**Electrically driven five-fingered prosthetic hand (left), on a short forearm stub**

**Who and why**
- Clinics and research groups fit it to arm amputees who test muscle-signal control.
- Users need to hold tools, pinch small things and hold a key.

**What it must do**
- Each finger closes on its own, fully, in 1.2 s. Each thumb movement takes 2 s at most.
- Payload: 1 kg wrapped in the hand, 0.3 kg on one fingertip, 0.5 kg on the thumb tip.
- Hold 8 N on a fingertip and 10 N on the thumb tip, in any pose.
- A grip stays closed when power fails, and can be opened without power.
- The user sets the wrist tilt by hand, at least 15° each way; it holds with the payload.
- The controller must know where fingers and thumb stand.
- An overloaded finger must be repairable on site with hand tools.

**Size and mass**
- Wrist axis to middle fingertip: 220 mm at most.
- Palm, without thumb and cable: 100 mm wide and 45 mm thick at most.
- Complete with forearm stub: 700 g.

**Fits and supply**
- Mounting face: four M6 threads on a 36 mm square, as on prosthetic socket adapters.
- 7.4 V from outside, 30 W continuous, 6 A peak, with a stop switch in reach.

**Environment**
- Dry indoor use; no washing.

**Volume, cost and maker**
- 30 a year.
- Parts and assembly: €6,000 each.
- The maker is a small precision machine shop. There is no money for moulds or press tools, and two fitters build every hand.

**Design reasoning**

**1. Six motors for fourteen joints**

Four fingers must close separately, and the thumb must both swing and bend. That makes six drives. A motor in each of the fourteen joints would more than double the motor bill against the €6,000 aim, so links make each finger's middle and end joints follow its knuckle. Only two gear motor types are bought, both 12 mm in diameter and 3 W.

**2. Where the motors go**

The knuckles stand 17.4 mm apart, which keeps the palm under 100 mm. A first link is then 13 mm wide, and a 12 mm motor inside it would leave 0.5 mm walls. Motors in the forearm would need cords past the tilting wrist. So five motors lie in the palm, and the sixth swings with the thumb. No wire enters a finger.

In line with its screw, a finger motor would start about 57 mm below the knuckle and end 87 mm below it. For the middle finger that is 19 mm above the wrist axis, where the thumb's swing motor lies. I fold the drive back instead: spur gears of 18 and 38 teeth put the motor beside the screw, 11.2 mm away.

**3. A grip that stays without current**

A brake on each motor costs room and parts. A No. 6-32 feed screw does the job itself: its lead angle is 4.8°, so it locks while friction stays above about 0.08. The screw pushes a bronze slider, and a rod turns the first link on a 7 mm crank.

- Speed: 1470 rpm × 18/38 × 0.794 mm = 9.2 mm/s. The stroke is 9.9 mm, so closing takes 1.07 s.
- Torque: about 110 N of thrust on an arm of at least 4.6 mm gives 0.5 N m, or 0.45 rated after the springs' pull.
- Need: the other joints turn too, so a load on the middle of a nearly straight finger's pad has an effective lever of 136 mm. 0.3 kg needs 2.9 N × 136 mm = 0.40 N m.
- Holding 8 N at the very tip: 8 × 168 / 5.4 = 250 N in the rod. The screw's thrust ball bearing is rated for 590 N static.

The slider runs in a tube of the drive housing, bored in line with the screw's bearings, so the tube takes the rod's side force. Two springs pull each finger open. The rod therefore pushes even without a grip, and play lies on the side that a grip loads.

**4. Fingers that curl, and survive a knock**

Crossed links bend the middle joint 98° and the tip 76° for 90° at a long finger's knuckle. They are phosphor bronze on 2 and 2.5 mm steel pins, so their eyes need no bushes. The main joints run in bronze bushes.

The pin between rod and first link has two 1 mm necks. At about 330 MPa they part at 2 × 0.785 × 330 = 520 N, before the bearing's 590 N. With the finger unit off the frame, a third hole in the knuckle bracket lets the fitter punch out the stubs and drive in a new pin. A straight finger lies on a hard stop, so leaning on it does not load the screw.

**5. A thumb for pinch and for keys**

The thumb swings from -73° to 20° about an upright axis and leans from -7° to 65°. Swung out, it closes past upright against the side of the index finger.

- Swing: a worm and a 32-tooth wheel lock and reduce in one step. 0.04 N m at the worm × 32 × 0.31 efficiency = 0.40 N m. 0.5 kg at full reach needs 4.9 N × 80 mm = 0.39 N m.
- Bending: a second screw works through rockers and a link. 135 N × 4.4 mm = 0.59 N m, rated 0.55. 0.5 kg needs 4.9 N × 72 mm = 0.35 N m. Holding 10 N puts 10 × 72 / 4.4 = 164 N on the screw.

**6. Opening it with the power off**

The index, middle and ring screws' gears stand slightly out of windows in the palm frame. A rubber plug peels off the back cover, and a fingertip rolls them. The little finger's gear is open at the palm's edge, and the thumb's screw has a screwdriver slot.

**7. Palm frame and wrist**

One 7075 frame carries everything in the hand. Its plate is only 2.2 mm thick and full of windows, so it gets the stronger alloy; most other structural pieces are 6061. Three of its four finger seats are tilted in 4° steps, so the fingers close toward each other.

The wrist clamps a fibre washer on each side with 780 N from disc springs. With friction taken as 0.36, it holds 2 × 780 × 0.36 × 4.9 mm = 2.8 N m. The payload and hand need about 1.4 N m.

**8. Sensors and leads**

A magnet in each slider passes a Hall sensor behind the frame; the thumb's motors have encoders. Leads to the thumb motor run close to the swing axis, so swinging mostly twists them. The motors' leads and the sensor board's cable end in one keyed 16-way socket. Four cables go outside the wrist to the driver board in the stub. Loops let the board be plugged in outside the shell.

**Making, at 30 a year**

- Milled aluminium: frame, links, tips, housings, lugs, clevis, end plate. Inside corners are rounded for the cutter, and bores that must line up share a set-up.
- Laser-cut bronze: rods and links, with eyes drilled and reamed in a jig. They stay flat.
- Laser-cut sheet with bent or rolled corners: the two covers.
- Turned: screws, sliders, bushes, shear pins. Gears are turned, then hobbed, with hubs below the tooth roots where the hob runs out.
- Hardened steel: the worm and the thumb's screw, with the worm's bore and the screw's journals ground afterwards.
- Printed PETG: forearm shell and motor box, which avoids moulds.
- Laser-cut rubber: pads.
- Bought: motors, bearings, springs, pins, screws, connectors, switch.

**Assembly**

1. Build each drive, then each finger with its bracket. Bond the shear pin's lands in the link, with no compound in the rod's eye.
2. Screw the four finger units to the frame on spigots and dowels.
3. Pick the worm shaft's shim; fit the swing drive and palm cover.
4. Build the thumb, turn it into mesh, and fit the left lug under it.
5. Fit the sensor board and socket.
6. Build the forearm with clevis and wrist nuts.
7. Push the hand onto the left pivot, add the right lug, tighten both bolts, and fit the two tilt-stop screws.
8. Close the back cover and plug in the harness.

**Check against the brief**

- Length: met, 199 mm of 220.
- Palm: met, 88 × 41 mm over pads, thumb stops and screw heads, against 100 × 45.
- Mass: missed. My own budget was 680 g, but the pieces add up to an estimated 757 g. Solid milled parts and six motors are the cause. At least 57 g must come off before release, from the milled parts first; if their loads don't allow that, the buyer must say whether a heavier hand will do.
- Speed: met; fingers 1.07 s of 1.2; at 60° a second, thumb swing about 1.6 s and thumb bending 1.2 s, of 2.
- Payloads: the fingers and the thumb's bending have enough torque. 1 kg shared by four fingers is 2.5 N each, less than the 2.9 N on one fingertip. The swing's 0.40 N m against 0.39 leaves almost nothing for the thumb's own weight, and its rod and tip need more than that. For this lift the controller lets the swing motor go to its current limit of 0.75 A: 0.06 N m at the worm × 32 × 0.31 = 0.60 N m. That is to be tested, as is the grip on real objects.
- Holding 8 N and 10 N: within the bearing ratings; to be tested, above all the shear pin's necks. A straight finger *presses* with only 110 × 5.4 / 168 = 3.5 N.
- Holding and opening without power: provided; locking under vibration is to be tested.
- Wrist: tilt met, 20° each way where 15° is asked. Friction is to be tested.
- Position sensing: provided for all six drives, to be tested, but missed for the thumb after each switch-on until its encoders are set to zero. The thumb's encoders must be set to zero at the stops after each switch-on. Done at once, that would drop a tool still gripped after a power failure, so the controller is to leave the thumb still until the user signals it to open, and set them only then; the model still has this done when the supply comes on. Until that signal it doesn't know where the thumb stands. To meet the need, both thumb axes must get sensors that read their angle from the start.
- Repair on site: to be tested. The shear pin needs only hand tools and retaining compound, but neighbouring brackets stand less than 2 mm apart, so the finger unit must come off the frame. Before that the hand must come off the wrist, and the left lug, the thumb, the sensor board and both covers off the hand.
- Supply: met, (6 × 0.65 A + 0.06 A for the electronics) × 7.4 V = 29.3 W of 30. All current limits together are 5.75 A, or 5.81 A with the electronics, of 6. The stop switch is in the shell.
- Mounting: met, four M6 threads, 9.5 mm deep, on a 36 mm square.
- Dry indoor use: met; the joints are open, so water and grit must stay out.
- Cost: not costed; parts and the fitters' hours must be added up against the €6,000 before release. Linked joints, two motor types, laser-cut links and printed shells serve it.

The model doesn't have the lighter parts yet: it still has those that add up to 757 g.

The thumb has no overload part. A 30 N side knock at full reach puts 300 N on the worm, and bends its shaft at the bush to (300 × 3 + 109 × 9.5) / 2.57 = 750 MPa, against a yield of 770. It also pulls about 940 N on each of the motor plate's two M2 frame screws. That is 454 MPa, about the yield of A2-70 stainless. Neither has a margin, so this stays open: the shaft needs a thicker end or a bearing beyond the worm, and the plate a wider foot or larger screws, before a knock is tested. The model has none of these yet.

design.py (build123d, millimetres) builds the pieces and their assembly, and ends with product, the parts list, where each made piece names the folder of its shop programs. Its other words: bodies: what moves as one, the first standing still; joins: how the copies of a body hold; joints: a tree, each at 0 in the pose drawn; flexible: thin and springy; stops: copies that meet at the end of a range; loops: pins that close a linkage; couples: gears, screws, belts and cables; springs: their two ends; cables: drawn only; order: each copy with the way it comes from, and how far; show: about six seconds of the product at work; stands: false if it is held, hung or bolted down; mounted: what a wall, door or bench holds; prop: only held or worked on; yearly: how many are made in a year; spec: the ratings, loads, sizes and flows of such a product; drives: what moves each axis; tools: tool points with their payload. Part 1 of 4:

FILE: design.py
"""Five-fingered prosthetic left hand on a forearm stub: six gear motors in the palm, linked fingers, a two-axis thumb and a hand-set wrist."""

from collections import defaultdict, namedtuple
from math import acos, atan2, cos, degrees, dist, hypot, pi, radians, sin, sqrt, tan

from build123d import *


# Pins and fits
PIN, HEAVY_PIN, KNURL, KNURL_L = 2, 2.5, 0.04, 1.2  # m6 pins in the finger joints, with a knurl that stands out at the driven end
SHEAR_D, SHEAR_NECK_D, SHEAR_NECK_R, SHEAR_HEAD_L = 1.98, 1, 0.5, 1.6  # each finger's shear pin parts at 520 N, under the thrust bearing's 590 N
TIGHT, FREE = 2, 2.03  # reamed holes: H7, into which an m6 pin is driven; oversize, to run on it
HEAVY_TIGHT, HEAVY_FREE, FINGER_SHEAR_L = 2.48, 2.53, 12  # for the heavy pins: undersize, for one without a knurl, and oversize
SIDE_GAP, BUSH_FLANGE_D, BUSH_FLANGE_T = 0.25, 3.8, 0.2  # the finger joints' bronze bushes take the side thrust on their flanges
BUSH_SEAT, PRESS, KNUCKLE_BUSH_L, JOINT_BUSH_L = 3, 0.02, 4, 1.8
DOWEL_L = 6  # of the knurled dowels that clock each bracket, housing and lug
SPRING_PIN_WALL = {1: 0.2, 1.5: 0.3}  # ISO 8752, in drilled holes
HUB_PIN, WHEEL_PIN, STUD_PIN = 1, 1.5, 1.5
PITCH = {1.6: 0.35, 2: 0.4, 2.5: 0.45, 3: 0.5, 4: 0.7, 5: 0.8, 6: 1, 8: 1.25}
CLEAR = {1.6: 1.8, 2: 2.4, 2.5: 2.9, 3: 3.4, 5: 5.3, 8: 8.4}
LEAD_IN = 0.3
PILOT = 1.9  # for the 2.2 mm screws that cut their thread in PETG
PAD_T = 1

# Fingers. A finger's origin is its knuckle; z runs along each link and +y is its back. Angles count from z toward the palm.
Size = namedtuple("Size", "first middle tip middle_w window port")
LONG, LITTLE = Size(46, 26, 21, 9, 16, 13), Size(38, 22, 18, 8, 11, 10)
Finger = namedtuple("Finger", "name yaw z size bend")  # z: above the wrist axis; bend: of the knuckle, as drawn
ARCH_X, ARCH_R, ARCH_STEP = -3, 250, 4  # the knuckles stand on an arch, so that the fingers close toward each other
FINGERS = [
    Finger("index", ARCH_STEP, 103, LONG, 40),
    Finger("middle", 0, 106, LONG, 34),
    Finger("ring", -ARCH_STEP, 103, LONG, 33),
    Finger("little", -2 * ARCH_STEP, 100, LITTLE, 34),
]
KNUCKLE_RANGE = 90
ROD_CRANK = (7, -130)  # radius and angle of the push rod's pin in the first link
ANCHOR, MIDDLE_CRANK = (4.6, 120), (4.3, -140)  # the coupling link's pins in the bracket and in the middle link
TIP_ANCHOR, TIP_CRANK = (3.5, 100), (3.8, -135)  # the tip links' pins in the first link and in the tip lever
LINK_T, LEVER_T, TIP_LINK_T, EYE_R, BIG_EYE_R, BIG_EYE_L = 1.9, 1.52, 1.21, 1.9, 2.2, 8
ROD_L, ROD_W, COUPLING_W, TIP_LINK_W = 28.2, 3, 2.8, 2.3
SPRING_EAR = 11.5  # the springs pull from the pin in the first link's port to a pin so far from the coupling link's outer eye
SPRING_D, SPRING_WIRE, SPRING_X, EAR_PIN_L = 3, 0.4, 2.55, 8
STOP_PLAY, STRAIGHT_PLAY = 0.2, 0.03  # round the pins in the links' arc slots; a straight finger lies on its slot's end
BRACKET_W, BRACKET_CHEEK, BRACKET_FOOT, BRACKET_TOE = 16, 1.25, -25, -15
BRACKET_CROWN, BRACKET_BROW = (3.3, -0.8, 5.5), (-4.8, -3.2, 5)  # y, z and radius of the cheeks' top corners
BRIDGE_TOP, BRIDGE_BOTTOM, BRIDGE_Y = -11, -20, -5
BRIDGE_Z = (BRIDGE_TOP + BRIDGE_BOTTOM) / 2
FLUTE_W, FLUTE_DEPTH, FLUTE_PITCH = 1.8, 2.5, 3.2
ROD_HOLE, ROD_HOLE_Y = 6, 5.4
BRACKET_PORT_BEND, BRACKET_SPOT, SPOT_D, SPOT_DEPTH = 20, (2.4, -17.5), 1.6, 1.5  # at this bend the rod's pin stands behind the cheeks' third hole
SPIGOT_D, SPIGOT_L, SPIGOT_HOLE, MOUNT_X, MOUNT_STEP = 3.96, 1.8, 4, 5.9, 1.8  # brackets and housings on the frame
MOUNT_THREAD, DOWEL_DEPTH = 4.6, 5
FIRST_W, CHANNEL_FLOOR = 13, -4.7
HUB_TO, HUB_SLIT, HUB_FLUTE_Y = 7, 2.1, -4.2  # the hub is solid but for one slit, which guides the push rod and the coupling link
FIRST_HUB, FIRST_LOBE_R, FIRST_END_R = (-0.8, 0, 7.9), 2.3, 5.4
WEB_FROM, WEB_SHORT = 13, 9.5  # the web under the pad: from the knuckle, and short of the middle joint
WINDOW_W, WINDOW_Y, WINDOW_SHORT, PORT_D, PORT_Y, PORT_DEPTH, LINK_SPOT = 5.2, -0.4, 10.5, 4.8, 2.4, 0.6, (2.7, -8.5)
MIDDLE_R, MIDDLE_END_R, SLIT_W, SLIT_FLOOR, SLIT_WEB = 6.1, 4.4, 4.2, -3.4, 6.5
TIP_R, TIP_CHEEK, TIP_FORK, TIP_NOSE_Y, TIP_RAKE, TIP_RAKE_L, TIP_BELLY_R, TIP_NOSE_R = 4.7, 1.25, 5.4, 4, 40, 6, 8, 2
TIP_TAPER, TIP_TAPER_L, TIP_EDGE = 1.8, 10, 0.8
LEVER_SLOT_W, LEVER_FLOOR, LEVER_FOOT_D, LEVER_FOOT_T, LEVER_HOLE = 1.7, -1, 5.4, 1.5, 2.7
TIP_SCREW_Z, TIP_WELL_D, TIP_WELL_Y = 10.8, 6, 1
EDGE, CORNER_R = 0.6, 2.5  # chamfer of the links; inside corners
FIRST_PAD_FROM, FIRST_PAD_W, MIDDLE_PAD_FROM, MIDDLE_PAD_SHORT, TIP_PAD_FROM, TIP_PAD_END = 15, 9.5, 7.5, 6.5, 6, 3

# The gear motors, and the gears and bearings of all six drives
MOTOR_D, MOTOR_L, MOTOR_PCD, PILOT_D, PILOT_L, TAB_X, TAB_L, TAB_T = 12, 30, 9.5, 6.5, 0.8, 2, 1.8, 0.3
ENCODER_D, ENCODER_L = 9.6, 3.5  # on the thumb's two motors
SHAFT_D, SHAFT_L, FLAT = 3, 10, 1  # FLAT: from the axis to a shaft's flat
MOTOR_SHAFT_D, JOURNAL_D = 2.99, 2.97
MODULE, TEETH, PINION_TEETH, BACKLASH = 0.4, 28, 18, 0.05  # TEETH: of both gears of the swing
CENTRES, SCREW_TEETH = MODULE * TEETH, 2 * TEETH - PINION_TEETH
GEAR_BOSS, GEAR_BOSS_D, GEAR_FACE, GEAR_L, GEAR_HUB_D, PINION_HUB_D, GEAR_SCREW_Z = 0.3, 7, 2.8, 6.1, 8, 6, 4.6
THRUST_D, THRUST_H, THRUST_WASHER_T, THRUST_SEAT = 8, 3.5, 1.1, 8.03  # thrust ball bearing F3-8M
SCREW_BUSH, WORM_BUSH, SWING_BUSH = (3, 4.5, 5, 7.5, 0.75), (3, 4.5, 3), (6, 8, 4, 12, 1)  # bore, outside, length; the flange's diameter and thickness
FEED_D, FEED_PITCH, RELIEF_D, RELIEF_L = 3.5, 0.794, 2.4, 1.5  # No. 6-32 UNC on all five feed screws; the lead angle of 4.8 degrees locks
HEAD_WELL_D, END_PLAY = 3.4, 0.05

# Finger drive, from the knuckle
SCREW_Y, MOTOR_Z, COLLAR_Z, GEAR_Z = 5, -57, -52, -61
MOTOR_Y = SCREW_Y - CENTRES
FEED_PLAY = 0.2  # takes up the sizes' scatter; the finger's springs keep the collar on its bearing
HOUSING_TOP, HOUSING_BOTTOM = COLLAR_Z - 0.3, GEAR_Z + FEED_PLAY + SCREW_BUSH[4]
HOUSING_Z = (HOUSING_TOP + HOUSING_BOTTOM) / 2
HOUSING_STEP_Y, HOUSING_WELL, MOTOR_TWIST = 0, 1, 45
GUARD_Y, GUARD_T, GUARD_FROM, GUARD_Z = -13.1, 1, -3, -64.4  # the wall that keeps the motor leads from the pinion
GUIDE_D, GUIDE_TOP, GUIDE_SLOT_W, GUIDE_SLOT_Z = 9.8, -21.5, 2.6, -34.4  # the tube in which the slider runs, and its slots for the slider's pin
FEED_L, FEED_COLLAR_D, FEED_COLLAR_T = 16.6, 6, 1
GEAR_BORE, GEAR_SEAT_D, SEAT_FLAT, SEAT_UNDERCUT = 2.5, 2.48, 1.05, (2, 0.5)
TAIL_D, TAIL_L, TAIL_RELIEF = 2, 2.4, (1.5, 0.9)
FEED_SHOULDER_Z = COLLAR_Z - GEAR_Z  # from the collar
FEED_NUT_Z = FEED_SHOULDER_Z + GEAR_BOSS + GEAR_FACE
FEED_END_Z = FEED_NUT_Z + TAIL_L
SLIDER_D, SLIDER_L, SLIDER_PIN_Z, SLIDER_PIN_L, SLIDER_NUT, SLIDER_GAP = 7.98, 20, 17.4, 10, 5, 4
MAGNET_D, MAGNET_T, MAGNET_HOLE, MAGNET_Y = 3, 1, 3.1, 2.6

# Palm. From here on most heights count from the wrist axis.
WRIST_Z = 100
FRAME_Y, FRAME_T, RIB_Y, RIB_GAP, WEB_GAP, RIB_CORNER, HEAD_SEAT_D = 10, 2.2, 4, 10.3, 16.5, 1.7, 4.4  # the ribs thin to webs between the gears
FRAME_BACK = FRAME_Y + FRAME_T
FRAME_LEFT, FRAME_RIGHT, FRAME_BOTTOM, FRAME_SILL, LEG_BOTTOM, LEG_IN = -30, 42, 22, 38.9, 9, 22
RIB_FROM, RIB_TO, WEB_FOOT, RIB_THREAD = HOUSING_TOP + 1.5, BRACKET_FOOT - 0.5, 37.2, 5.6
GEAR_WINDOW_W, GEAR_WINDOW_Z, GEAR_WINDOW_EDGE = 13.6, (-65.6, -60.4), 0.5  # the feed screws' gears stand out of these windows as thumbwheels
RELEASE_AT, RELEASE_L, RELEASE_W, RELEASE_LIP, RELEASE_WALL, RELEASE_T = (-2.5, 40.8), 58, 18, 1.2, 1.5, 1  # the slot over them in the back cover, and its plug
POSTS = [(-11.5, 74), (5.5, 74), (22.5, 71), (22.5, 56), (-11.5, 34.6), (5.5, 34.6)]  # behind the palm cover
POST_D, POST_THREAD, POST_SINK_D, POST_BOSS_D = 4.6, 7, 6.8, 6.4
COVER_SCREWS = [(6, 81), (-13.5, 28.3), (10.5, 28.3)]
COVER_SPACER_D = 4.5
SENSOR_W, SENSOR_H, SENSOR_T, SENSOR_AT, SENSOR_LIFT = 62, 14, 0.8, (5.5, 60), 0.3
SENSOR_SCREWS = [(-11.5, 63), (22.5, 63)]
COVER_T, PALM_T, COVER_BACK, COVER_RIGHT, COVER_SEAM, SEAM_GAP = 0.76, 1.21, 16, 46, -4, 0.6
BACK_R, PALM_R, CAN_R = 11, 11.3, 7.6  # outside radii of the covers' corners
BACK_BOTTOM, BACK_ARCH, BACK_RAKE = 26, [(-38, 93), (0, 101.5), (47, 87)], 0.67
PALM_BOTTOM, PALM_ARCH = 31, [(-40, 79), (-6, 87), (49, 73)]
CAN_NOTCH, WIRE_NOTCH, HEEL_X, HEEL_RAKE = (-19, 42), (27, 33), 35, 0.65
HEEL_RUN, HEEL_SIDE_RAKE = 7, 0.4  # the heel's cut flattens where the sheet turns to the side
PALM_PAD_BOTTOM, PALM_PAD_SIDE, PALM_PAD_WRAP = 54.5, 1.5, 65  # it wraps so many degrees round the thumb's corner
STUD_FLANGE_D, STUD_FLANGE_T, STUD_L = 4.5, 1, 6  # ISO 13918 weld studs

# Thumb. Its base has the swing axis as z and reaches out along -y.
SWING_X, SWING_Y, SWING, SWING_RANGE = -30.5, -13.5, 9, (-73, 20)  # 0: square to the palm
COVER_LEFT, COVER_FRONT = SWING_X - CAN_R, SWING_Y - CAN_R
THUMB_PIVOT, LEAN, LEAN_RANGE = (-18.5, 58.5), 51, (-7, 65)  # lean: of the rod, from upright; past upright the pad clamps a key on the index finger's side
BASE_W, BASE_BOTTOM, BASE_ROOF, BASE_HUB_R, BASE_EDGE = 19, 8, 26.5, 7.5, 3
BASE_HEAD_R, BASE_TOP_RAKE, HEEL, BASE_BACK, BASE_KNEE, BASE_NAPE, BASE_FLANK_Y = 6.5, 9, (-2.8, 24, 16), -9.8, 44, -12, -4
ROOM_W, ROOM_BOTTOM, ROOM_TOP, ROOM_FLOOR, ROOM_NOOK, WINDOW_EDGE = 12, 13, 24, -13, (-15, 17), -3.2
TROUGH_BOTTOM, TROUGH_FLOOR, TROUGH_FORK, TROUGH_TOP = 28, -11.5, 45.5, 51
TROUGH_HOLE_D, TROUGH_HOLE_X, TROUGH_HOLE_Z, CHEEK_HOLE_D, CHEEK_HOLE = 3, 4.3, (30.5, 36, 41.5), 1.5, (-13.6, 33.7)
COVER_GAP = 0.3  # at the end of the swing, between the palm and the base's bevelled back corner
NOTCH_W, NOTCH_BOTTOM, NOTCH_TOP, NOTCH_FLOOR = 6.6, 21.5, 33, -8.2  # the link's way past the roof
PLUG_D, PLUG_L, PLUG_COLLAR_D, PLUG_COLLAR_T, STUD_D, PLUG_PIN_Y, PLUG_FLOOR = 12.7, 4.3, 14, 0.5, 5.96, -5.65, 0.6
STUD_PIN_AT, STUD_PIN_SPOT = (PLUG_PIN_Y, BASE_BOTTOM + PLUG_L / 2), 0.9
THUMB_FOOT, THUMB_COLLAR_Z = BASE_BOTTOM - PLUG_COLLAR_T - SWING_BUSH[2], BASE_BOTTOM + PLUG_FLOOR + THRUST_H  # of the feed screw
THUMB_FEED_COLLAR, KEY_SLOT = (5.6, 0.8), (0.8, 1)  # a screwdriver in the foot's slot opens the thumb
NECK_D, NECK_HOLE, TANG_W, TANG_TO = 1.97, 2, 1.2, 29.2
NECK_WASHER = (2.06, 5, 0.3)  # a shim ring, picked from 0.1 to 0.5 at a dry fit before the pivot stud is pinned, for 0.02 to 0.1 of end play
SLEEVE_D, SLEEVE_FROM, SLEEVE_FLOOR, SLEEVE_TO, SLEEVE_SCREW, SLEEVE_SCREW_Z, THUMB_MOTOR_Z = 6.2, 27.2, 29.6, 38.9, 1.6, 33.5, 40  # the coupling
ROCKER_PIVOT, ROCKER_ARM, ROCKER_T, ROCKER_R, ROCKER_FORK, ROCKER_WAIST, ROCKER_THROAT = (-5.4, 18.5), 5.4, 2, 2.25, 7, (3, 3.6), 2.8
NUT_W, NUT_DEPTH, NUT_H, TRUNNION_D, DIE_W, DIE_T, DIE_SLOT = 5.8, 6, 4.4, 1.98, 3.6, 1.9, 3.64
ROCKER_X = NUT_W / 2 + 0.1
ROCKER_BOSS_L = ROOM_W / 2 - ROCKER_X - 0.15  # the rockers' outer cheeks keep them on their pins, and the die blocks on the nut
THUMB_CRANK, THUMB_LINK_L, THUMB_LINK_R, THUMB_LINK_KNEE, ACCESS_D = (4.4, -119), 40.3, 2, (-1.9, 11), 2.4
THUMB_PIN, TIGHT_3, FREE_3 = 3, 2.98, 3.03  # and the reamed holes for 3 mm pins
THUMB_BUSH_D, THUMB_BUSH_L, THUMB_PIN_SINK = 6, 4, 0.6
TONGUE_W, TONGUE_R, TONGUE_LOBE_R, TONGUE_FORK_W, TONGUE_FORK_Z = 11.3, 4.5, 2.3, 6.1, 2
COLLAR_W, COLLAR_DEPTH, COLLAR_FROM, COLLAR_TO, NECK_TO, THUMB_NUT_T, COLLAR_CORNER = 16, 14, 7, 12.5, 16.5, 5, 2.5
THUMB_SCREW_Z, THUMB_SCREW_SPOT = NECK_TO - 3.5, (6, 0.8)
THUMB_ROD_D, THUMB_ROD_FROM, THUMB_ROD_THREAD, THUMB_TIP_AT, THUMB_ROD_PAST = 6, 8, 15, 44, 9
THUMB_BEND, THUMB_TIP_W, THUMB_TIP_L, THUMB_TIP_BACK, THUMB_TIP_FACE = 20, 15.5, 30, -6.4, 2.2
THUMB_BUTT, THUMB_BUTT_R, THUMB_TAPER, THUMB_TAPER_L, THUMB_NOSE_R, THUMB_KNEE_R, THUMB_EDGE = 6, 5, 2.5, 16, 4, 10, 1
THUMB_POCKETS = [(4.5, 13.5, 11, 11, 0.6), (16, 25.5, 10.5, 7.5, -2)]  # from, to, the widths there, floor
THUMB_PAD_W, THUMB_PAD_T, THUMB_PAD_BUTT, THUMB_PAD_END = 9, 3, 9, 2.5

# Thumb swing
WORM_MODULE, WORM_D, WHEEL_TEETH, WORM_PLAY = 0.5, 6, 32, 0.03
WORM_LEAD = pi * WORM_MODULE
WHEEL_FACE, WHEEL_COLLAR_D, WHEEL_JOURNAL_D, WHEEL_SPIGOT_D, WHEEL_SPIGOT_L, WHEEL_SEAT, WHEEL_FLOOR = 3.6, 14.6, 12.96, 5.46, 2, 5.5, 27
WHEEL_NECK_D, WHEEL_NECK_Z, WHEEL_PIN_X, WHEEL_PIN_DEPTH = 12.2, 38, 5, 6.2  # the neck lets the index finger's pinion pass
WORM_Y, WORM_Z = SWING_Y + (WORM_D + WORM_MODULE * WHEEL_TEETH) / 2, BASE_ROOF + WHEEL_FACE / 2
WORM_HUB, WORM_RELIEF, WORM_END, WORM_L = 3.6, 5.8, 11.6, 14.8
WORM_NOSE_D, WORM_PIN_L = 4.7, 5  # the nose lies under the thread's root
RING_BOTTOM, RING_TOP, RING_R, RING_BORE, RING_FOOT = 32.1, 35.2, 9.5, 13, 5
SKIRT_T, SKIRT_ARC, SKIRT_Z = 0.8, (130, 290), (BASE_ROOF + COVER_GAP, CAN_NOTCH[1] - COVER_GAP)  # the smooth can round the worm wheel and its hub
HORN_R, HORN_SIDE, HORN_REACH, HORN_HOLLOW = 2, 4, 8.7, (6.8, -11.2, -3.5)  # the swing's two stops, which the back of the thumb base meets
SWING_POSTS, SWING_POST_T, SWING_POST_FRONT, SWING_SCREW_GAP = (-19, 16), 4, -9, 4.1
SWING_MOTOR_X, SWING_MOTOR_Z = SWING_POSTS[1] - SWING_POST_T / 2, WORM_Z - CENTRES
SWING_SCREW_Z = (FRAME_BOTTOM + RING_TOP) / 2
WORM_X = SWING_POSTS[0] - SWING_POST_T / 2 - 0.2  # the worm's right end
BARREL_D, WAIST_D, WAIST, POST_POCKET = 7, 6, (-9, 3), 1
SHIM = (3.06, 6, 0.5)  # DIN 988; picked from 0.2 to 0.8 at a dry fit on the frame, for 0.02 to 0.1 of end play
PLATE_WELL, BOX_SCREW_Y, BOX_THREAD = 1.7, 6, 5
BOX_LEFT, BOX_RIGHT, BOX_FRONT, BOX_BACK, BOX_BOTTOM, BOX_TOP, BOX_WALL, BOX_BORE = -15.9, 24.4, -11.6, 9.4, 9, 24.4, 1.3, 12.4
SOCKET_SIZE, SOCKET_Y, SOCKET_EAR = (18, 14, 8), 3, (11.3, 6.7)  # the harness socket under the box
WAYS, WAY_PITCH, WAY_W, WAY_DEPTH = 8, 2, 1.4, 4  # two rows of cavities for crimp contacts: a pair for each motor, two pairs for the sensors
BOOT_END, TIE_X, TIE_W, TIE_T, TIE_HEAD = 36, 20.5, 2.5, 0.9, (5, 4.7, 3.6)
LUG_TIE_Z, LUG_TIE_HOLES, LUG_TIE_HOLE_D, LUG_SLOT = 11, (-3.9, 1.6), 3, (-0.5, 2.7, 13.7, 15.7)
WIRE_D, WIRE_PITCH, WIRE_Y, WIRE_LANE, BUNDLE_D, SUPPLY_D, CORE_D, SLACK_Z = 1, 1.1, -17.5, 61, 2, 1.5, 0.5, 61

# Wrist and forearm
TILT = 20
EAR_X, EAR_T, EAR_R, EAR_SHOULDER, FRICTION_BORE, FRICTION_D, FRICTION_T = 19.5, 4.5, 7.5, (11.5, -2, 4.5), 6.9, 12.8, 1
LUG_X = EAR_X + EAR_T + FRICTION_T
PIVOT_D, PIVOT_HOLE, WRIST_NUT_FLATS, WRIST_NUT_HEAD, SLIP_WASHER = 6.96, 7, 11, 4, (7.1, 15, 1)
KEY_FLATS, KEY_L, KEY_POCKET, KEY_DEPTH, KEY_CORNER = 5.96, 1.8, (6, 7), 1.5, 1.5  # the pivot's flatted end, and its pocket in the lug
DISC, DISC_CONE, DISC_TRAVEL, DISCS = (7.2, 14, 0.8), 0.3, 0.22, 3  # DIN 2093 A 14, in series; the nut's length squeezes each by DISC_TRAVEL
DISC_H = DISC[2] + DISC_CONE - DISC_TRAVEL
WRIST_NUT_X = EAR_X - SLIP_WASHER[2] - DISCS * DISC_H  # under its head
LUG_T, LUG_R, LUG_FRONT, LUG_FOOT_Y, LUG_TOP, LUG_SHOULDER = 3, 10, -5, 3.5, 31, 24
LUG_SCREWS, LUG_DOWEL_Z = (13, 27), 20
SHELF_R, SHELF_TOP = SWING_BUSH[3] / 2, BASE_BOTTOM - PLUG_COLLAR_T - SWING_BUSH[4]
TILT_STOP_R, TILT_STOP_D = 8.8, 4.5
CAP_D, CAP_H, CAP_TOP, CAP_EDGE, CAP_DRAFT, CAP_T, CAP_SPIGOT_D, CAP_SPIGOT_L, CAP_BORE = 58, 12, -16, 6, 1.5, 4, 54, 6, 51
CAP_BOSS_D, CAP_BOSS_H, CAP_SKIN = 16, 12, 2.4  # the boss is tapped for the clevis bolt; outside the clevis's seat the crown is thinner
PLATE_D, PLATE_W, PLATE_T, PLATE_LIFT, PLATE_SEAT_D, REGISTER_D, REGISTER_L, CLEVIS_DOWEL_Y, CLEVIS_DOWEL_HOLE = 60, 32, 4, 0.5, 28, 12, 1.5, 10.5, 3.2
PLATE_TOP = CAP_TOP + PLATE_LIFT + PLATE_T
SHELL_TOP = WRIST_Z + CAP_TOP - CAP_H
END_T, END_GAP, END_RIB_H, END_SCREW_Z, END_THREAD, END_SEAT_D, END_SEAT_R = 2, 0.25, 10.5, 7.2, 6.6, 6.4, 36.6
ADAPTER, ADAPTER_SCREW, ADAPTER_BOSS_D, ADAPTER_BOSS_H = 36, 6, 12, 9.5  # the four-hole pattern of prosthetic socket adapters: M6 on a 36 mm square
SHELL = [(29.7, SHELL_TOP), (32.6, 58), (35.3, 40), (36.8, 18), (37, END_T)]  # radius and height
SHELL_WALL, GLUE_GAP = 2.4, 0.3
DRIVER_D, DRIVER_T, DRIVER_Z, DRIVER_SCREW_R, STANDOFF_D = 54, 1.6, 12.5, 23, 6
GROMMET_AT, INLET_AT, STOP_AT, PANEL_R, PANEL_T = (150, 38), (90, 37), (45, 41), 33.4, 2  # angle and height of the flats in the shell
GROMMET_D, GROMMET_BORE, GROMMET_HOLE, INLET_HOLE, STOP_HOLE = 12, 8, 12.2, 12.2, (13, 19.3)
# The boards' plugs: middle, angle and pitch
DRIVER_PLUGS = {"supply": (4.6, 19, 180, 3.96), "stop": (19.8, 5.2, -90, 7.92), "serial": (-5.5, 21, 0, 1.5), "sensors": (20.5, -6.2, -90, 1.5),
                "motors 1": (-21, 5.7, 90, 2), "motors 2": (-21, -5.7, 90, 2), "motors 3": (0, -22.3, 180, 2)}
SENSOR_PLUGS = {"sensors": (-20.5, -3.3), "flexion": (19.8, -3.3), "swing": (11.5, -3.3)}

# The side cutters that the hand holds; u runs from the rivet toward the grips
CUTTER_JAW, CUTTER_BOX, CUTTER_W, CUTTER_T, CUTTER_RIVET, CUTTER_OPEN = 20.5, 9, 13, 6.4, 8, 9
CUTTER_SHANK = [(13, 3.6), (23, 7), (37, 15)]
CUTTER_GRIP = [(23, 7, 3.8), (26, 8.6, 4.6), (37, 14.7, 4.8), (52, 19.8, 4.8), (71, 22.2, 4.8), (89, 20.9, 4.7), (99, 18.9, 4.3), (103, 17.9, 3), (104.5, 17.5, 1)]  # u, v and half the width
CUTTER_AT, CUTTER_LEAN, CUTTER_DROOP = (-65, -35.5, 121), 10, 17.5

# Bought parts
CAP_HEAD = {1.6: (3, 1.5), 2.5: (4.5, 2), 5: (8.5, 4), 8: (13, 6)}  # ISO 4762: head and key
PAN_HEAD = {2: (4, 1.6), 2.2: (4.2, 1.83), 2.5: (5, 2.1)}  # ISO 7045: head and its height
BUTTON_HEAD = {2.5: (4.7, 1.4, 1.5), 3: (5.7, 1.65, 2)}  # ISO 7380: head, its height and key
TAIL_NUT = (4, 1.6)  # ISO 4032 M2: across flats and height
MOTOR_THREAD, SHAFT_SEAT, FLAT_L, SOCKET_EAR_T = 2.8, 4, 7, 1.5
INLET_THREAD, INLET_FRONT, INLET_BACK, INLET_BORE, INLET_PINS, INLET_CUP = 12, 9.5, 6.5, 9.6, 5.4, 3.5  # GX12, six pins
STOP_BODY, STOP_TAB_X, STOP_TAB_L = (19, 12.7, 11), 3.5, 6.1


# ---------------------------------------------------------------- shared geometry


def polar(radius, angle):
    """y and z of a pin at that radius, turned from z toward the palm."""
    return -radius * sin(radians(angle)), radius * cos(radians(angle))


def ray(centre, radius, angle):
    return centre[0] + radius * cos(angle), centre[1] + radius * sin(angle)


def tangent(a, b):
    """The direction, in radians, of the outward normal of the line that runs from circle a to circle b; each is (u, v, radius)."""
    return atan2(b[1] - a[1], b[0] - a[0]) - acos((a[2] - b[2]) / dist(a[:2], b[:2]))


def outline(*circles):
    """A sketch drawn anticlockwise round circles (u, v, radius); radius 0 is a corner, and a negative one a hollow."""
    normals = [tangent(a, b) for a, b in zip(circles, circles[1:] + circles[:1])]
    with BuildSketch() as sketch:
        with BuildLine():
            for k, a in enumerate(circles):
                b, before, after = circles[(k + 1) % len(circles)], normals[k - 1], normals[k]
                if a[2]:
                    turn = (after - before) % (2 * pi) - (2 * pi if a[2] < 0 else 0)
                    ThreePointArc(*(ray(a, a[2], before + turn * share) for share in (0, 0.5, 1)))
                Line(ray(a, a[2], after), ray(b, b[2], after))
        make_face()
    return sketch.sketch


def rounded(*corners):
    """A sketch of a polygon, anticlockwise; each corner is (u, v, fillet radius)."""
    circles = []
    for k, (u, v, radius) in enumerate(corners):
        a, b = corners[k - 1], corners[(k + 1) % len(corners)]
        way = atan2(v - a[1], u - a[0])
        turn = (atan2(b[1] - v, b[0] - u) - way + pi) % (2 * pi) - pi
        radius = radius if turn > 0 else -radius
        circles.append((*ray((u, v), radius / cos(turn / 2), way + turn / 2 + pi / 2), radius))
    return outline(*circles)


def panel(u0, u1, v0, v1, radius=0):
    return rounded((u0, v0, radius), (u1, v0, radius), (u1, v1, radius), (u0, v1, radius))


def bone(length, width):
    """A link between two eyes, along v."""
    blend = 3
    rise = sqrt((EYE_R + blend) ** 2 - (width / 2 + blend) ** 2)
    with BuildSketch() as sketch:
        with BuildLine():
            for side in (-1, 1):
                neck = [(side * (width / 2 + blend) * EYE_R / (EYE_R + blend), v) for v in (rise * EYE_R / (EYE_R + blend), length - rise * EYE_R / (EYE_R + blend))]
                RadiusArc(neck[0], (side * width / 2, rise), side * blend)
                Line((side * width / 2, rise), (side * width / 2, length - rise))
                RadiusArc((side * width / 2, length - rise), neck[1], side * blend)
            for (u, v), end in zip(neck, (-EYE_R, length + EYE_R)):
                ThreePointArc((-u, v), (0, end), (u, v))
        make_face()
    return sketch.sketch


def arc_slot(radius, start, end, width):
    with BuildSketch() as sketch:
        with BuildLine(mode=Mode.PRIVATE):
            arc = ThreePointArc(*(polar(radius, a) for a in (start, (start + end) / 2, end)))
        SlotArc(arc, width)
    return sketch.sketch


def toothed(module, teeth, backlash):
    """A sketch of a 20 degree involute wheel, with a tooth on +u."""
    pitch, pressure = module * teeth / 2, radians(20)
    base, tip, root = pitch * cos(pressure), pitch + module, pitch - 1.25 * module
    involute = lambda r: tan(acos(min(base / r, 1))) - acos(min(base / r, 1))
    half = lambda r: (pi * module / 2 - backlash) / (2 * pitch) + involute(pitch) - involute(r)
    with BuildSketch() as sketch:
        with BuildLine():
            for k in range(teeth):
                mid, step = 2 * pi * k / teeth, 2 * pi / teeth
                for side in (-1, 1):
                    ThreePointArc(*(ray((0, 0), r, mid + side * half(r)) for r in (root, pitch, tip)))
                Line(ray((0, 0), tip, mid - half(tip)), ray((0, 0), tip, mid + half(tip)))
                Line(ray((0, 0), root, mid + half(root)), ray((0, 0), root, mid + step - half(root)))
        make_face()
    return sketch.sketch


def strip(width, thickness, *steps):
    """A pad that starts at the origin along z, with its glued face on y = 0 and its rubber toward -y. A step is a length, or (radius, angle) of the glued face; positive angles wrap toward +y."""
    with BuildPart() as pad:
        with BuildSketch(Plane.YZ):
            with BuildLine():
                at, way = (0, 0), pi / 2
                outer = lambda point, heading: ray(point, thickness, heading + pi / 2)
                Line(at, outer(at, way))
                for step in steps:
                    if isinstance(step, tuple):
                        radius, turn = step[0] if step[1] > 0 else -step[0], -radians(step[1])
                        centre = ray(at, radius, way - pi / 2)
                        for r in (radius, radius + thickness):
                            ThreePointArc(*(ray(centre, r, way + pi / 2 + turn * share) for share in (0, 0.5, 1)))
                        way += turn
                        at = ray(centre, radius, way + pi / 2)
                    else:
                        start, at = at, ray(at, step, way)
                        Line(start, at)
                        Line(outer(start, way), outer(at, way))
                Line(at, outer(at, way))
            make_face()
        extrude(amount=width / 2, both=True)
    return pad.part


def across(sketch, width, at=0, mode=Mode.ADD):
    """Extrudes a sketch in y and z along x, over a width that is centred on at."""
    extrude(Plane.YZ.offset(at) * sketch, width / 2, both=True, mode=mode)


def deep(sketch, y0, y1, mode=Mode.SUBTRACT):
    """Extrudes a sketch in x and z from y0 to y1."""
    extrude(Plane.XZ.offset(-y0) * sketch, y1 - y0, dir=(0, 1, 0), mode=mode)


def upright(sketch, z0, z1, mode=Mode.ADD):
    """Extrudes a sketch in x and y from z0 to z1."""
    extrude(Plane.XY.offset(z0) * sketch, z1 - z0, dir=(0, 0, 1), mode=mode)


def turned(*points):
    """Revolves a profile of (radius, z) about z."""
    with BuildSketch(Plane.XZ, mode=Mode.PRIVATE) as profile:
        Polygon(*points, align=None)
    revolve(profile.sketch, Axis.Z)


def bore(at, way, d, depth, lead=0):
    """A hole that starts at a point and runs along way, with a lead-in at its mouth."""
    with Locations(Plane(at, z_dir=way)):
        Cylinder(d / 2, depth, align=(Align.CENTER, Align.CENTER, Align.MIN), mode=Mode.SUBTRACT)
        if lead:
            Cone(d / 2 + lead, d / 2, lead, align=(Align.CENTER, Align.CENTER, Align.MIN), mode=Mode.SUBTRACT)


def tapped(at, way, d, depth):
    """A blind thread at its major diameter, and the core hole two pitches deeper."""
    bore(at, way, d, depth)
    bore(at, way, d - PITCH[d], depth + 2 * PITCH[d])


def cross_holes(d, *points):
    """Holes along x, right through, at (y, z)."""
    with Locations(*(Plane((0, *p), z_dir=(1, 0, 0)) for p in points)):
        Cylinder(d / 2, 200, mode=Mode.SUBTRACT)


def flat_at(z0, z1):
    """The flat for a set screw, on +x of a 3 mm shaft."""
    upright(panel(FLAT, SHAFT_D, -SHAFT_D, SHAFT_D), z0, z1, Mode.SUBTRACT)


def hub_pin_hole(z):
    """For the spring pin that goes through a hub and its shaft."""
    cross_holes(HUB_PIN, (0, z))


def side_edges(part):
    """The outlines of the two outermost faces along x."""
    faces = part.faces().filter_by(Axis.X).sort_by(Axis.X)
    return faces[0].outer_wire().edges() + faces[-1].outer_wire().edges()


def taper(width, length, amount, over):
    """Narrows the last stretch of a tip from both sides."""
    half, start = width / 2, length - over
    deep(rounded((-half, -20, 0), (half, -20, 0), (half, start, 15), (half - 2 * amount, length + over, 0), (2 * amount - half, length + over, 0), (-half, start, 15)), -20, 20, Mode.INTERSECT)


def mounting(z):
    """The spigot, the dowel and two M2 threads with which a bracket or housing sits on the frame."""
    with Locations(Plane((0, FRAME_Y, z), z_dir=(0, 1, 0))):
        Cylinder(SPIGOT_D / 2, SPIGOT_L - LEAD_IN, align=(Align.CENTER, Align.CENTER, Align.MIN))
        with Locations((0, 0, SPIGOT_L - LEAD_IN)):
            Cone(SPIGOT_D / 2, SPIGOT_D / 2 - LEAD_IN, LEAD_IN, align=(Align.CENTER, Align.CENTER, Align.MIN))
    for side in (-1, 1):
        tapped((side * MOUNT_X, FRAME_Y, z - MOUNT_STEP), (0, -1, 0), 2, MOUNT_THREAD)
    bore((MOUNT_X, FRAME_Y, z + MOUNT_STEP), (0, -1, 0), TIGHT, DOWEL_DEPTH)


# ---------------------------------------------------------------- linkages


def link_length(length, anchor, crank):
    y, z = polar(*crank)
    return dist(polar(*anchor), (y, z + length))


def follow(length, anchor, crank, bend):
    """How far the next joint bends when the link of this length has bent so far."""
    y, z = polar(anchor[0], anchor[1] - bend)
    reach, link = hypot(y, z - length), link_length(length, anchor, crank)
    return degrees(atan2(-y, z - length) % (2 * pi) + acos((reach**2 + crank[0] ** 2 - link**2) / (2 * reach * crank[0]))) - 360 - crank[1]


def slider_z(bend):
    """The height of the slider's pin, from the knuckle."""
    y, z = polar(ROD_CRANK[0], ROD_CRANK[1] + bend)
    return z - sqrt(ROD_L**2 - (y - SCREW_Y) ** 2)


def middle_bend(size, bend):
    return follow(size.first, ANCHOR, MIDDLE_CRANK, bend)


def tip_bend(size, bend):
    return follow(size.middle, TIP_ANCHOR, TIP_CRANK, middle_bend(size, bend))


def spring_ear(size):
    """Along the coupling link, from its anchor."""
    return link_length(size.first, ANCHOR, MIDDLE_CRANK) - SPRING_EAR


def spring_peg(size):
    return PORT_Y, size.port


def spring_length(size, bend):
    """Between the centres of a finger spring's two pins; it grows as the finger closes."""
    (y0, z0), (y1, z1) = polar(ANCHOR[0], ANCHOR[1] - bend), polar(MIDDLE_CRANK[0], MIDDLE_CRANK[1] + middle_bend(size, bend))
    return dist(ray((y0, z0), spring_ear(size), atan2(z1 + size.first - z0, y1 - y0)), spring_peg(size))


def thumb_crank(lean):
    y, z = polar(THUMB_CRANK[0], THUMB_CRANK[1] + lean)
    return THUMB_PIVOT[0] + y, THUMB_PIVOT[1] + z


FLEXION_STOP_Z = thumb_crank(LEAN_RANGE[0])[1] - TONGUE_LOBE_R  # the shoulders in the base's fork, which the tongue's lobe meets when closed
TONGUE_TOE = polar(THUMB_CRANK[0], -THUMB_CRANK[1] - sum(LEAN_RANGE))  # and its toe when open


def rocker_angle(lean):
    """How far the rocker's front end stands above level."""
    y, z = thumb_crank(lean)
    reach = dist((y, z), ROCKER_PIVOT)
    return degrees(atan2(z - ROCKER_PIVOT[1], ROCKER_PIVOT[0] - y) - acos((reach**2 + ROCKER_ARM**2 - THUMB_LINK_L**2) / (2 * reach * ROCKER_ARM)))


def rocker_pin(lean):
    return ray(ROCKER_PIVOT, ROCKER_ARM, pi - radians(rocker_angle(lean)))


def barrel_z(lean):
    return ROCKER_PIVOT[1] - ROCKER_ARM * tan(radians(rocker_angle(lean)))


# ---------------------------------------------------------------- fingers


BRACKET_PORT = polar(ROD_CRANK[0], ROD_CRANK[1] + BRACKET_PORT_BEND)


def make_knuckle_bracket():
    inner = BRACKET_W / 2 - BRACKET_CHEEK
    with BuildPart() as bracket:
        across(outline((BRACKET_TOE + 1, BRACKET_FOOT + 1, 1), (FRAME_Y, BRACKET_FOOT, 0), (FRAME_Y, BRIDGE_TOP, 0), BRACKET_CROWN, BRACKET_BROW), BRACKET_W)
        chamfer(side_edges(bracket), EDGE)
        deep(panel(-inner, inner, BRIDGE_TOP, 20, CORNER_R), -20, 20)
        deep(panel(-inner, inner, -40, BRIDGE_BOTTOM, CORNER_R), -20, 20)
        deep(panel(-inner, inner, -40, 20), -20, BRIDGE_Y)
        for k in (-1, 0, 1):  # flutes in the bridge's face
            deep(panel(k * FLUTE_PITCH - FLUTE_W / 2, k * FLUTE_PITCH + FLUTE_W / 2, -40, 20), -20, BRIDGE_Y + FLUTE_DEPTH)
        bore((0, ROD_HOLE_Y, BRACKET_FOOT), (0, 0, 1), ROD_HOLE, -BRACKET_FOOT)
        cross_holes(TIGHT, (0, 0))
        cross_holes(HEAVY_PIN, polar(*ANCHOR))
        cross_holes(ACCESS_D, BRACKET_PORT)
        for side in (-1, 1):
            bore((side * BRACKET_W / 2, *BRACKET_SPOT), (-side, 0, 0), SPOT_D, SPOT_DEPTH)
        mounting(BRIDGE_Z)
    return bracket.part


def first_flank(size):
    return (0, size.first, FIRST_END_R), FIRST_HUB


def middle_flank(size):
    return (0, size.middle, MIDDLE_END_R), (0, 0, MIDDLE_R)


def link_spot(size):
    return LINK_SPOT[0], size.first + LINK_SPOT[1]


def make_finger_first_link(size=LONG):
    fork, web_end = size.middle_w / 2 + SIDE_GAP, size.first - WEB_SHORT
    straight = ANCHOR[1] - degrees((STOP_PLAY - STRAIGHT_PLAY) / ANCHOR[0])
    with BuildPart() as link:
        across(outline(FIRST_HUB, (*polar(*ROD_CRANK), FIRST_LOBE_R), first_flank(size)[0]), FIRST_W)
        chamfer(side_edges(link), EDGE)
        deep(panel(-HUB_SLIT / 2, HUB_SLIT / 2, -20, WEB_FROM), -20, 20)
        for side in (-1, 1):  # flutes in line with the bracket's
            deep(panel(side * FLUTE_PITCH - FLUTE_W / 2, side * FLUTE_PITCH + FLUTE_W / 2, -20, WEB_FROM, 0.8), -20, HUB_FLUTE_Y)
        deep(panel(-fork, fork, web_end, size.first + 20, CORNER_R), -20, 20)
        deep(panel(-fork, fork, HUB_TO, size.first + 20, CORNER_R), CHANNEL_FLOOR, 20)
        across(panel(WINDOW_Y - WINDOW_W / 2, WINDOW_Y + WINDOW_W / 2, size.first - WINDOW_SHORT - size.window, size.first - WINDOW_SHORT, CORNER_R), FIRST_W, mode=Mode.SUBTRACT)
        across(arc_slot(ANCHOR[0], ANCHOR[1] - KNUCKLE_RANGE, straight, HEAVY_PIN + 2 * STOP_PLAY), FIRST_W, mode=Mode.SUBTRACT)  # the hard stop
        for side in (-1, 1):
            bore((side * FIRST_W / 2, *spring_peg(size)), (-side, 0, 0), PORT_D, PORT_DEPTH)
            bore((side * FIRST_W / 2, *link_spot(size)), (-side, 0, 0), SPOT_D, PORT_DEPTH)
        cross_holes(BUSH_SEAT, (0, 0))
        y, z = polar(*TIP_ANCHOR)
        cross_holes(TIGHT, polar(*ROD_CRANK), spring_peg(size), (0, size.first), (y, size.first + z))
    return link.part


def make_little_finger_first_link():
    return make_finger_first_link(LITTLE)


def make_finger_middle_link(size=LONG):
    with BuildPart() as link:
        across(outline(*middle_flank(size)), size.middle_w)
        chamfer(side_edges(link), LEAD_IN)
        deep(panel(-SLIT_W / 2, SLIT_W / 2, -20, size.middle + 20), SLIT_FLOOR, 20)
        deep(panel(-SLIT_W / 2, SLIT_W / 2, -20, SLIT_WEB, 1.7), -20, 20)
        deep(panel(-SLIT_W / 2, SLIT_W / 2, size.middle - SLIT_WEB, size.middle + 20, 1.7), -20, 20)
        across(arc_slot(TIP_ANCHOR[0], TIP_ANCHOR[1] - middle_bend(size, KNUCKLE_RANGE), TIP_ANCHOR[1], PIN + 2 * STOP_PLAY), size.middle_w, mode=Mode.SUBTRACT)
        cross_holes(BUSH_SEAT, (0, 0), (0, size.middle))
        cross_holes(TIGHT, polar(*MIDDLE_CRANK))
    return link.part


def make_little_finger_middle_link():
    return make_finger_middle_link(LITTLE)


def tip_width(size):
    return size.middle_w + 2 * (SIDE_GAP + TIP_CHEEK)


def make_fingertip(size=LONG):
    fork = size.middle_w / 2 + SIDE_GAP
    with BuildPart() as tip:
        across(rounded((-TIP_R, -TIP_R, TIP_R - 0.2), (TIP_R, -TIP_R, TIP_R - 0.2), (TIP_NOSE_Y, size.tip, TIP_NOSE_R), (TIP_RAKE_L * tan(radians(TIP_RAKE)) - TIP_R, size.tip, TIP_NOSE_R), (-TIP_R, size.tip - TIP_RAKE_L, TIP_BELLY_R)), tip_width(size))
        taper(tip_width(size), size.tip, TIP_TAPER, TIP_TAPER_L)
        fillet(flank_edges(tip), TIP_EDGE)
        deep(panel(-fork, fork, -20, TIP_FORK, 1.7), -20, 20)
        deep(panel(-LEVER_SLOT_W / 2, LEVER_SLOT_W / 2, 0, TIP_SCREW_Z - 2, 0.8), LEVER_FLOOR, 20)
        bore((0, TIP_WELL_Y, TIP_SCREW_Z), (0, 1, 0), TIP_WELL_D, 10)
        bore((0, TIP_WELL_Y, TIP_SCREW_Z), (0, -1, 0), 2.5, 10)
        cross_holes(TIGHT, (0, 0))
    return tip.part


def flank_edges(part):
    """The edges between a tip's two sides and its rim."""
    sides = [face for face in part.faces() if abs(face.normal_at().X) > 0.5]
    return [edge for edge in part.edges() if sum(edge in face.edges() for face in sides) == 1]


def make_little_fingertip():
    return make_fingertip(LITTLE)


def make_tip_lever():
    """Lies in the tip's slot on the end joint's pin; the tip screw goes through its foot, and clamps it flat on the well's floor."""
    heel, toe, top = TIP_SCREW_Z - TIP_WELL_D / 2, TIP_SCREW_Z - 2, TIP_WELL_Y + LEVER_FOOT_T
    with BuildPart() as lever:
        across(outline((0, 0, 2.2), (*polar(*TIP_CRANK), EYE_R), (3, 4, 1), (top, heel, 0), (top, toe, 0), (TIP_WELL_Y, toe, 0), (TIP_WELL_Y, heel, 0), (LEVER_FLOOR + 0.3, TIP_FORK - 0.4, 0)), LEVER_T)
        with Locations(Plane((0, TIP_WELL_Y, TIP_SCREW_Z), z_dir=(0, 1, 0))):
            Cylinder(LEVER_FOOT_D / 2, LEVER_FOOT_T, align=(Align.CENTER, Align.CENTER, Align.MIN))
            Hole(LEVER_HOLE / 2, 5)
        cross_holes(FREE, (0, 0))
        cross_holes(TIGHT, polar(*TIP_CRANK))
    return lever.part


def big_eye(z, toward):
    across(outline((0, z, BIG_EYE_R), (0, z + toward * BIG_EYE_L, 0)), LINK_T)


def make_push_rod():
    with BuildPart() as rod:
        across(bone(ROD_L, ROD_W), LINK_T)
        big_eye(0, 1)
        cross_holes(HEAVY_FREE, (0, 0))
        cross_holes(FREE, (0, ROD_L))
    return rod.part


def make_coupling_link(size=LONG):
    """Its ear carries the pin on which the finger's two springs pull."""
    length, ear = link_length(size.first, ANCHOR, MIDDLE_CRANK), spring_ear(size)
    with BuildPart() as link:
        across(bone(length, COUPLING_W), LINK_T)
        for z, toward in ((0, 1), (ear, -1), (ear, 1)):
            big_eye(z, toward)
        cross_holes(HEAVY_FREE, (0, 0))
        cross_holes(FREE, (0, length))
        cross_holes(TIGHT, (0, ear))
    return link.part


def make_little_coupling_link():
    return make_coupling_link(LITTLE)


def make_tip_link(size=LONG):
    length = link_length(size.middle, TIP_ANCHOR, TIP_CRANK)
    with BuildPart() as link:
        across(bone(length, TIP_LINK_W), TIP_LINK_T)
        cross_holes(FREE, (0, 0), (0, length))
    return link.part


def make_little_tip_link():
    return make_tip_link(LITTLE)


def finger_bush_profile(length):
    """The flange's underside is z = 0."""
    r, flange = (BUSH_SEAT + PRESS) / 2, BUSH_FLANGE_D / 2
    return [(r - 0.1, -length), (r, LEAD_IN - length), (r, 0), (flange, 0), (flange, BUSH_FLANGE_T)]


def make_joint_bush(length=JOINT_BUSH_L):
    """Each pair is sized in line once it is pressed in, and greased."""
    with BuildPart() as bush:
        turned((0, -length), *finger_bush_profile(length), (0, BUSH_FLANGE_T))
        Hole(FREE / 2)
    return bush.part


def make_knuckle_bush():
    return make_joint_bush(KNUCKLE_BUSH_L)


def shear_necks(length, link):
    """The waists of the two round necks; each lies in the gap beside a link of that width."""
    return [(length + side * (link + 0.1)) / 2 for side in (-1, 1)]


def shear_pin_profile(length):
    """Without its necks: a slide fit for retaining compound, but for the head, which is pressed."""
    r, head = SHEAR_D / 2, (TIGHT + PRESS) / 2
    return [(r - 0.2, 0), (r, 0.2), (r, length - SHEAR_HEAD_L), (head, length - SHEAR_HEAD_L + 0.2), (head, length)]

def shear_pin(length, link):
    with BuildPart() as pin:
        turned((0, 0), *shear_pin_profile(length), (0, length))
        with Locations(*((0, 0, z) for z in shear_necks(length, link))):
            Torus(SHEAR_NECK_D / 2 + SHEAR_NECK_R, SHEAR_NECK_R, mode=Mode.SUBTRACT)
    return pin.part


def make_finger_shear_pin():
    """Joins the push rod to the first link. A knock parts it and the finger springs open; a new one is driven in through the bracket's third hole."""
    return shear_pin(FINGER_SHEAR_L, LINK_T)


def make_first_link_pad(size=LONG):
    return strip(FIRST_PAD_W, PAD_T, size.first - WEB_SHORT - FIRST_PAD_FROM - 1)


def make_little_first_link_pad():
    return make_first_link_pad(LITTLE)


def make_middle_link_pad(size=LONG):
    return strip(size.middle_w - 1, PAD_T, size.middle - MIDDLE_PAD_SHORT - MIDDLE_PAD_FROM)


def make_little_middle_link_pad():
    return make_middle_link_pad(LITTLE)


def tip_pad_steps(size):
    return size.tip - TIP_RAKE_L - TIP_BELLY_R * tan(radians(TIP_RAKE / 2)) - TIP_PAD_FROM, (TIP_BELLY_R, TIP_RAKE), TIP_PAD_END


def make_fingertip_pad(size=LONG):
    return strip(size.middle_w - 2, PAD_T, *tip_pad_steps(size))


def make_little_fingertip_pad():
    return make_fingertip_pad(LITTLE)


# ---------------------------------------------------------------- finger drives


def motor_screws(twist):
    """The two face screws of a gear motor, from its axis."""
    return [ray((0, 0), MOTOR_PCD / 2, radians(twist + turn)) for turn in (0, 180)]


def make_drive_housing():
    """Its tube guides the slider all round, in line with the screw's bearings, and takes the push rod's side force off the screw."""
    nose, wing = MOTOR_D / 2, BRACKET_W / 2
    with BuildPart() as housing:
        upright(rounded((-nose, MOTOR_Y - 2, 5), (GUARD_FROM, GUARD_Y, 0), (nose, GUARD_Y, 0), (nose, MOTOR_Y + 5, 4), (wing, MOTOR_Y + 8.5, 1), (wing, FRAME_Y, 0), (-wing, FRAME_Y, 0), (-wing, MOTOR_Y + 8.5, 1), (-nose, MOTOR_Y + 5, 4)), HOUSING_BOTTOM, HOUSING_TOP)
        upright(panel(-20, 20, -20, HOUSING_STEP_Y), MOTOR_Z, 0, Mode.SUBTRACT)
        upright(panel(GUARD_FROM, nose, GUARD_Y, GUARD_Y + GUARD_T), GUARD_Z, HOUSING_BOTTOM)
        with Locations((0, SCREW_Y, HOUSING_TOP)):
            Cylinder(GUIDE_D / 2, GUIDE_TOP - HOUSING_TOP, align=(Align.CENTER, Align.CENTER, Align.MIN))
        bore((0, SCREW_Y, GUIDE_TOP), (0, 0, -1), THRUST_SEAT, GUIDE_TOP - COLLAR_Z + THRUST_H, LEAD_IN)
        upright(panel(-wing, wing, SCREW_Y - GUIDE_SLOT_W / 2, SCREW_Y + GUIDE_SLOT_W / 2), GUIDE_SLOT_Z, GUIDE_TOP, Mode.SUBTRACT)
        bore((0, SCREW_Y, HOUSING_BOTTOM), (0, 0, 1), SCREW_BUSH[1], 10, LEAD_IN)
        bore((0, MOTOR_Y, MOTOR_Z), (0, 0, -1), PILOT_D, MOTOR_Z - HOUSING_BOTTOM)
        for x, y in motor_screws(-MOTOR_TWIST):
            bore((x, MOTOR_Y + y, HOUSING_BOTTOM), (0, 0, 1), CLEAR[1.6], 10)
            bore((x, MOTOR_Y + y, HOUSING_BOTTOM), (0, 0, 1), HEAD_WELL_D, HOUSING_WELL)
        mounting(HOUSING_Z)
    return housing.part


def feed_thread_profile():
    """From the tip to the collar's underside, which is z = 0."""
    thread, collar, neck = FEED_D / 2, FEED_COLLAR_D / 2, RELIEF_D / 2
    return [(thread - 0.5, -FEED_L), (thread, 0.5 - FEED_L), (thread, -FEED_COLLAR_T - RELIEF_L), (neck, -FEED_COLLAR_T - RELIEF_L), (neck, -FEED_COLLAR_T), (collar, -FEED_COLLAR_T), (collar, 0)]


def feed_journal_profile():
    """From the collar on: the journal, the gear's seat and the tail's thread."""
    journal, seat, tail = JOURNAL_D / 2, GEAR_SEAT_D / 2, TAIL_D / 2
    return [(journal, 0), (journal, FEED_SHOULDER_Z), (seat, FEED_SHOULDER_Z), (seat, FEED_NUT_Z - TAIL_RELIEF[1]), (tail, FEED_NUT_Z - TAIL_RELIEF[1]), (tail, FEED_END_Z - 0.25), (tail - 0.25, FEED_END_Z)]


FEED_UNDERCUTS = [(FEED_SHOULDER_Z, *SEAT_UNDERCUT), (FEED_NUT_Z - TAIL_RELIEF[1], *TAIL_RELIEF)]  # start, diameter and width


def make_feed_screw():
    with BuildPart() as screw:
        turned((0, -FEED_L), *feed_thread_profile(), *feed_journal_profile(), (0, FEED_END_Z))
        for start, d, width in FEED_UNDERCUTS:
            with Locations((0, 0, start)):
                add(make_ring(d, FEED_D, width), mode=Mode.SUBTRACT)
        upright(panel(SEAT_FLAT, FEED_D, -FEED_D, FEED_D), FEED_SHOULDER_Z, FEED_NUT_Z, Mode.SUBTRACT)  # drives the gear
    return screw.part


def slider_profile():
    r = SLIDER_D / 2
    return [(r - LEAD_IN, 0), (r, LEAD_IN), (r, SLIDER_L)]


def make_nut_slider():
    """A plunger in the housing's tube; the ends of its pin run in the tube's slots and keep it from turning."""
    with BuildPart() as slider:
        turned((0, 0), *slider_profile(), (0, SLIDER_L))
        deep(panel(-SLIDER_GAP / 2, SLIDER_GAP / 2, SLIDER_NUT, 2 * SLIDER_L, 1.7), -20, 20)
        bore((0, 0, 0), (0, 0, 1), FEED_D, SLIDER_L)
        bore((0, MAGNET_Y, SLIDER_NUT / 2), (0, 1, 0), MAGNET_HOLE, SLIDER_D)
        cross_holes(HEAVY_TIGHT, (0, SLIDER_PIN_Z))
    return slider.part


def make_spur_gear(teeth=TEETH, hub=GEAR_HUB_D, pinned=False):
    """On the swing motor, with a set screw for the shaft's flat."""
    with BuildPart() as gear:
        upright(toothed(MODULE, teeth, BACKLASH), GEAR_BOSS, GEAR_BOSS + GEAR_FACE)
        turned((0, GEAR_BOSS), (hub / 2, GEAR_BOSS), (hub / 2, GEAR_L), (0, GEAR_L))
        Hole(SHAFT_D / 2)
        if pinned:
            hub_pin_hole(GEAR_SCREW_Z)
        else:
            bore((0, 0, GEAR_SCREW_Z), (1, 0, 0), 2, hub)
    return gear.part


def make_pinned_gear():
    """On the worm shaft."""
    return make_spur_gear(pinned=True)


def make_pinion():
    """On a finger's motor."""
    return make_spur_gear(PINION_TEETH, PINION_HUB_D)


def make_screw_gear():
    """Keyed on the feed screw's flat, and clamped on its shoulder by the nut; its boss takes a pull on the screw to the bush's flange."""
    with BuildPart() as gear:
        upright(toothed(MODULE, SCREW_TEETH, BACKLASH), GEAR_BOSS, GEAR_BOSS + GEAR_FACE)
        Cylinder(GEAR_BOSS_D / 2, GEAR_BOSS, align=(Align.CENTER, Align.CENTER, Align.MIN))
        with BuildSketch():
            Circle(GEAR_BORE / 2)
            add(panel(SEAT_FLAT + 0.02, SHAFT_D, -SHAFT_D, SHAFT_D), mode=Mode.SUBTRACT)
        extrude(amount=GEAR_L, mode=Mode.SUBTRACT)
    return gear.part


# ---------------------------------------------------------------- palm


def knuckle_of(f):
    return Pos(ARCH_X, -ARCH_R, f.z) * Rot(0, 0, f.yaw) * Pos(0, ARCH_R, 0)


FINGER_SCREWS = [(side * MOUNT_X, z - MOUNT_STEP) for z in (BRIDGE_Z, HOUSING_Z) for side in (-1, 1)]
FINGER_DOWELS = [(MOUNT_X, z + MOUNT_STEP) for z in (BRIDGE_Z, HOUSING_Z)]
SWING_SCREWS = [(x, SWING_SCREW_Z + side * SWING_SCREW_GAP) for x in SWING_POSTS for side in (-1, 1)]
LUG_HOLES = [(side * LUG_X, z) for side in (-1, 1) for z in LUG_SCREWS]
SWING_DOWELS, LUG_DOWELS = [(x, SWING_SCREW_Z) for x in SWING_POSTS], [(-LUG_X, LUG_DOWEL_Z)]
LOW_POSTS = [(x, z) for x, z in POSTS if z < FRAME_SILL]


def finger_seat(k):
    """The frame's facet for one finger, in that finger's x and z: room for gears, housing and bracket, and for the housing's tube between two ribs."""
    f, corners = FINGERS[k], []
    for side in (1, -1):
        beside = FINGERS[max(k + min(side, 0), 0):k + max(side, 0) + 1]
        edge = side * ((ARCH_R + FRAME_Y) * tan(radians(ARCH_STEP / 2)) if len(beside) == 2 else BRACKET_W)
        low, high, rib, web = max(g.z for g in beside) - f.z + RIB_FROM, min(g.z for g in beside) - f.z + RIB_TO, side * RIB_GAP / 2, side * WEB_GAP / 2
        if [g.size for g in beside] == [LONG, LONG]:  # this rib runs on as a web, past the gears' windows, to a post's boss
            below = [(web, WEB_FOOT - f.z, RIB_CORNER), (web, low, RIB_CORNER)]
        else:
            below = [(edge, WEB_FOOT - f.z, 0), (edge, low, 0)]
        corners += [*below, (rib, low, 1), (rib, high, 1), (edge, high, 0), (edge, 0, 0)][::side]
    return rounded(*corners)
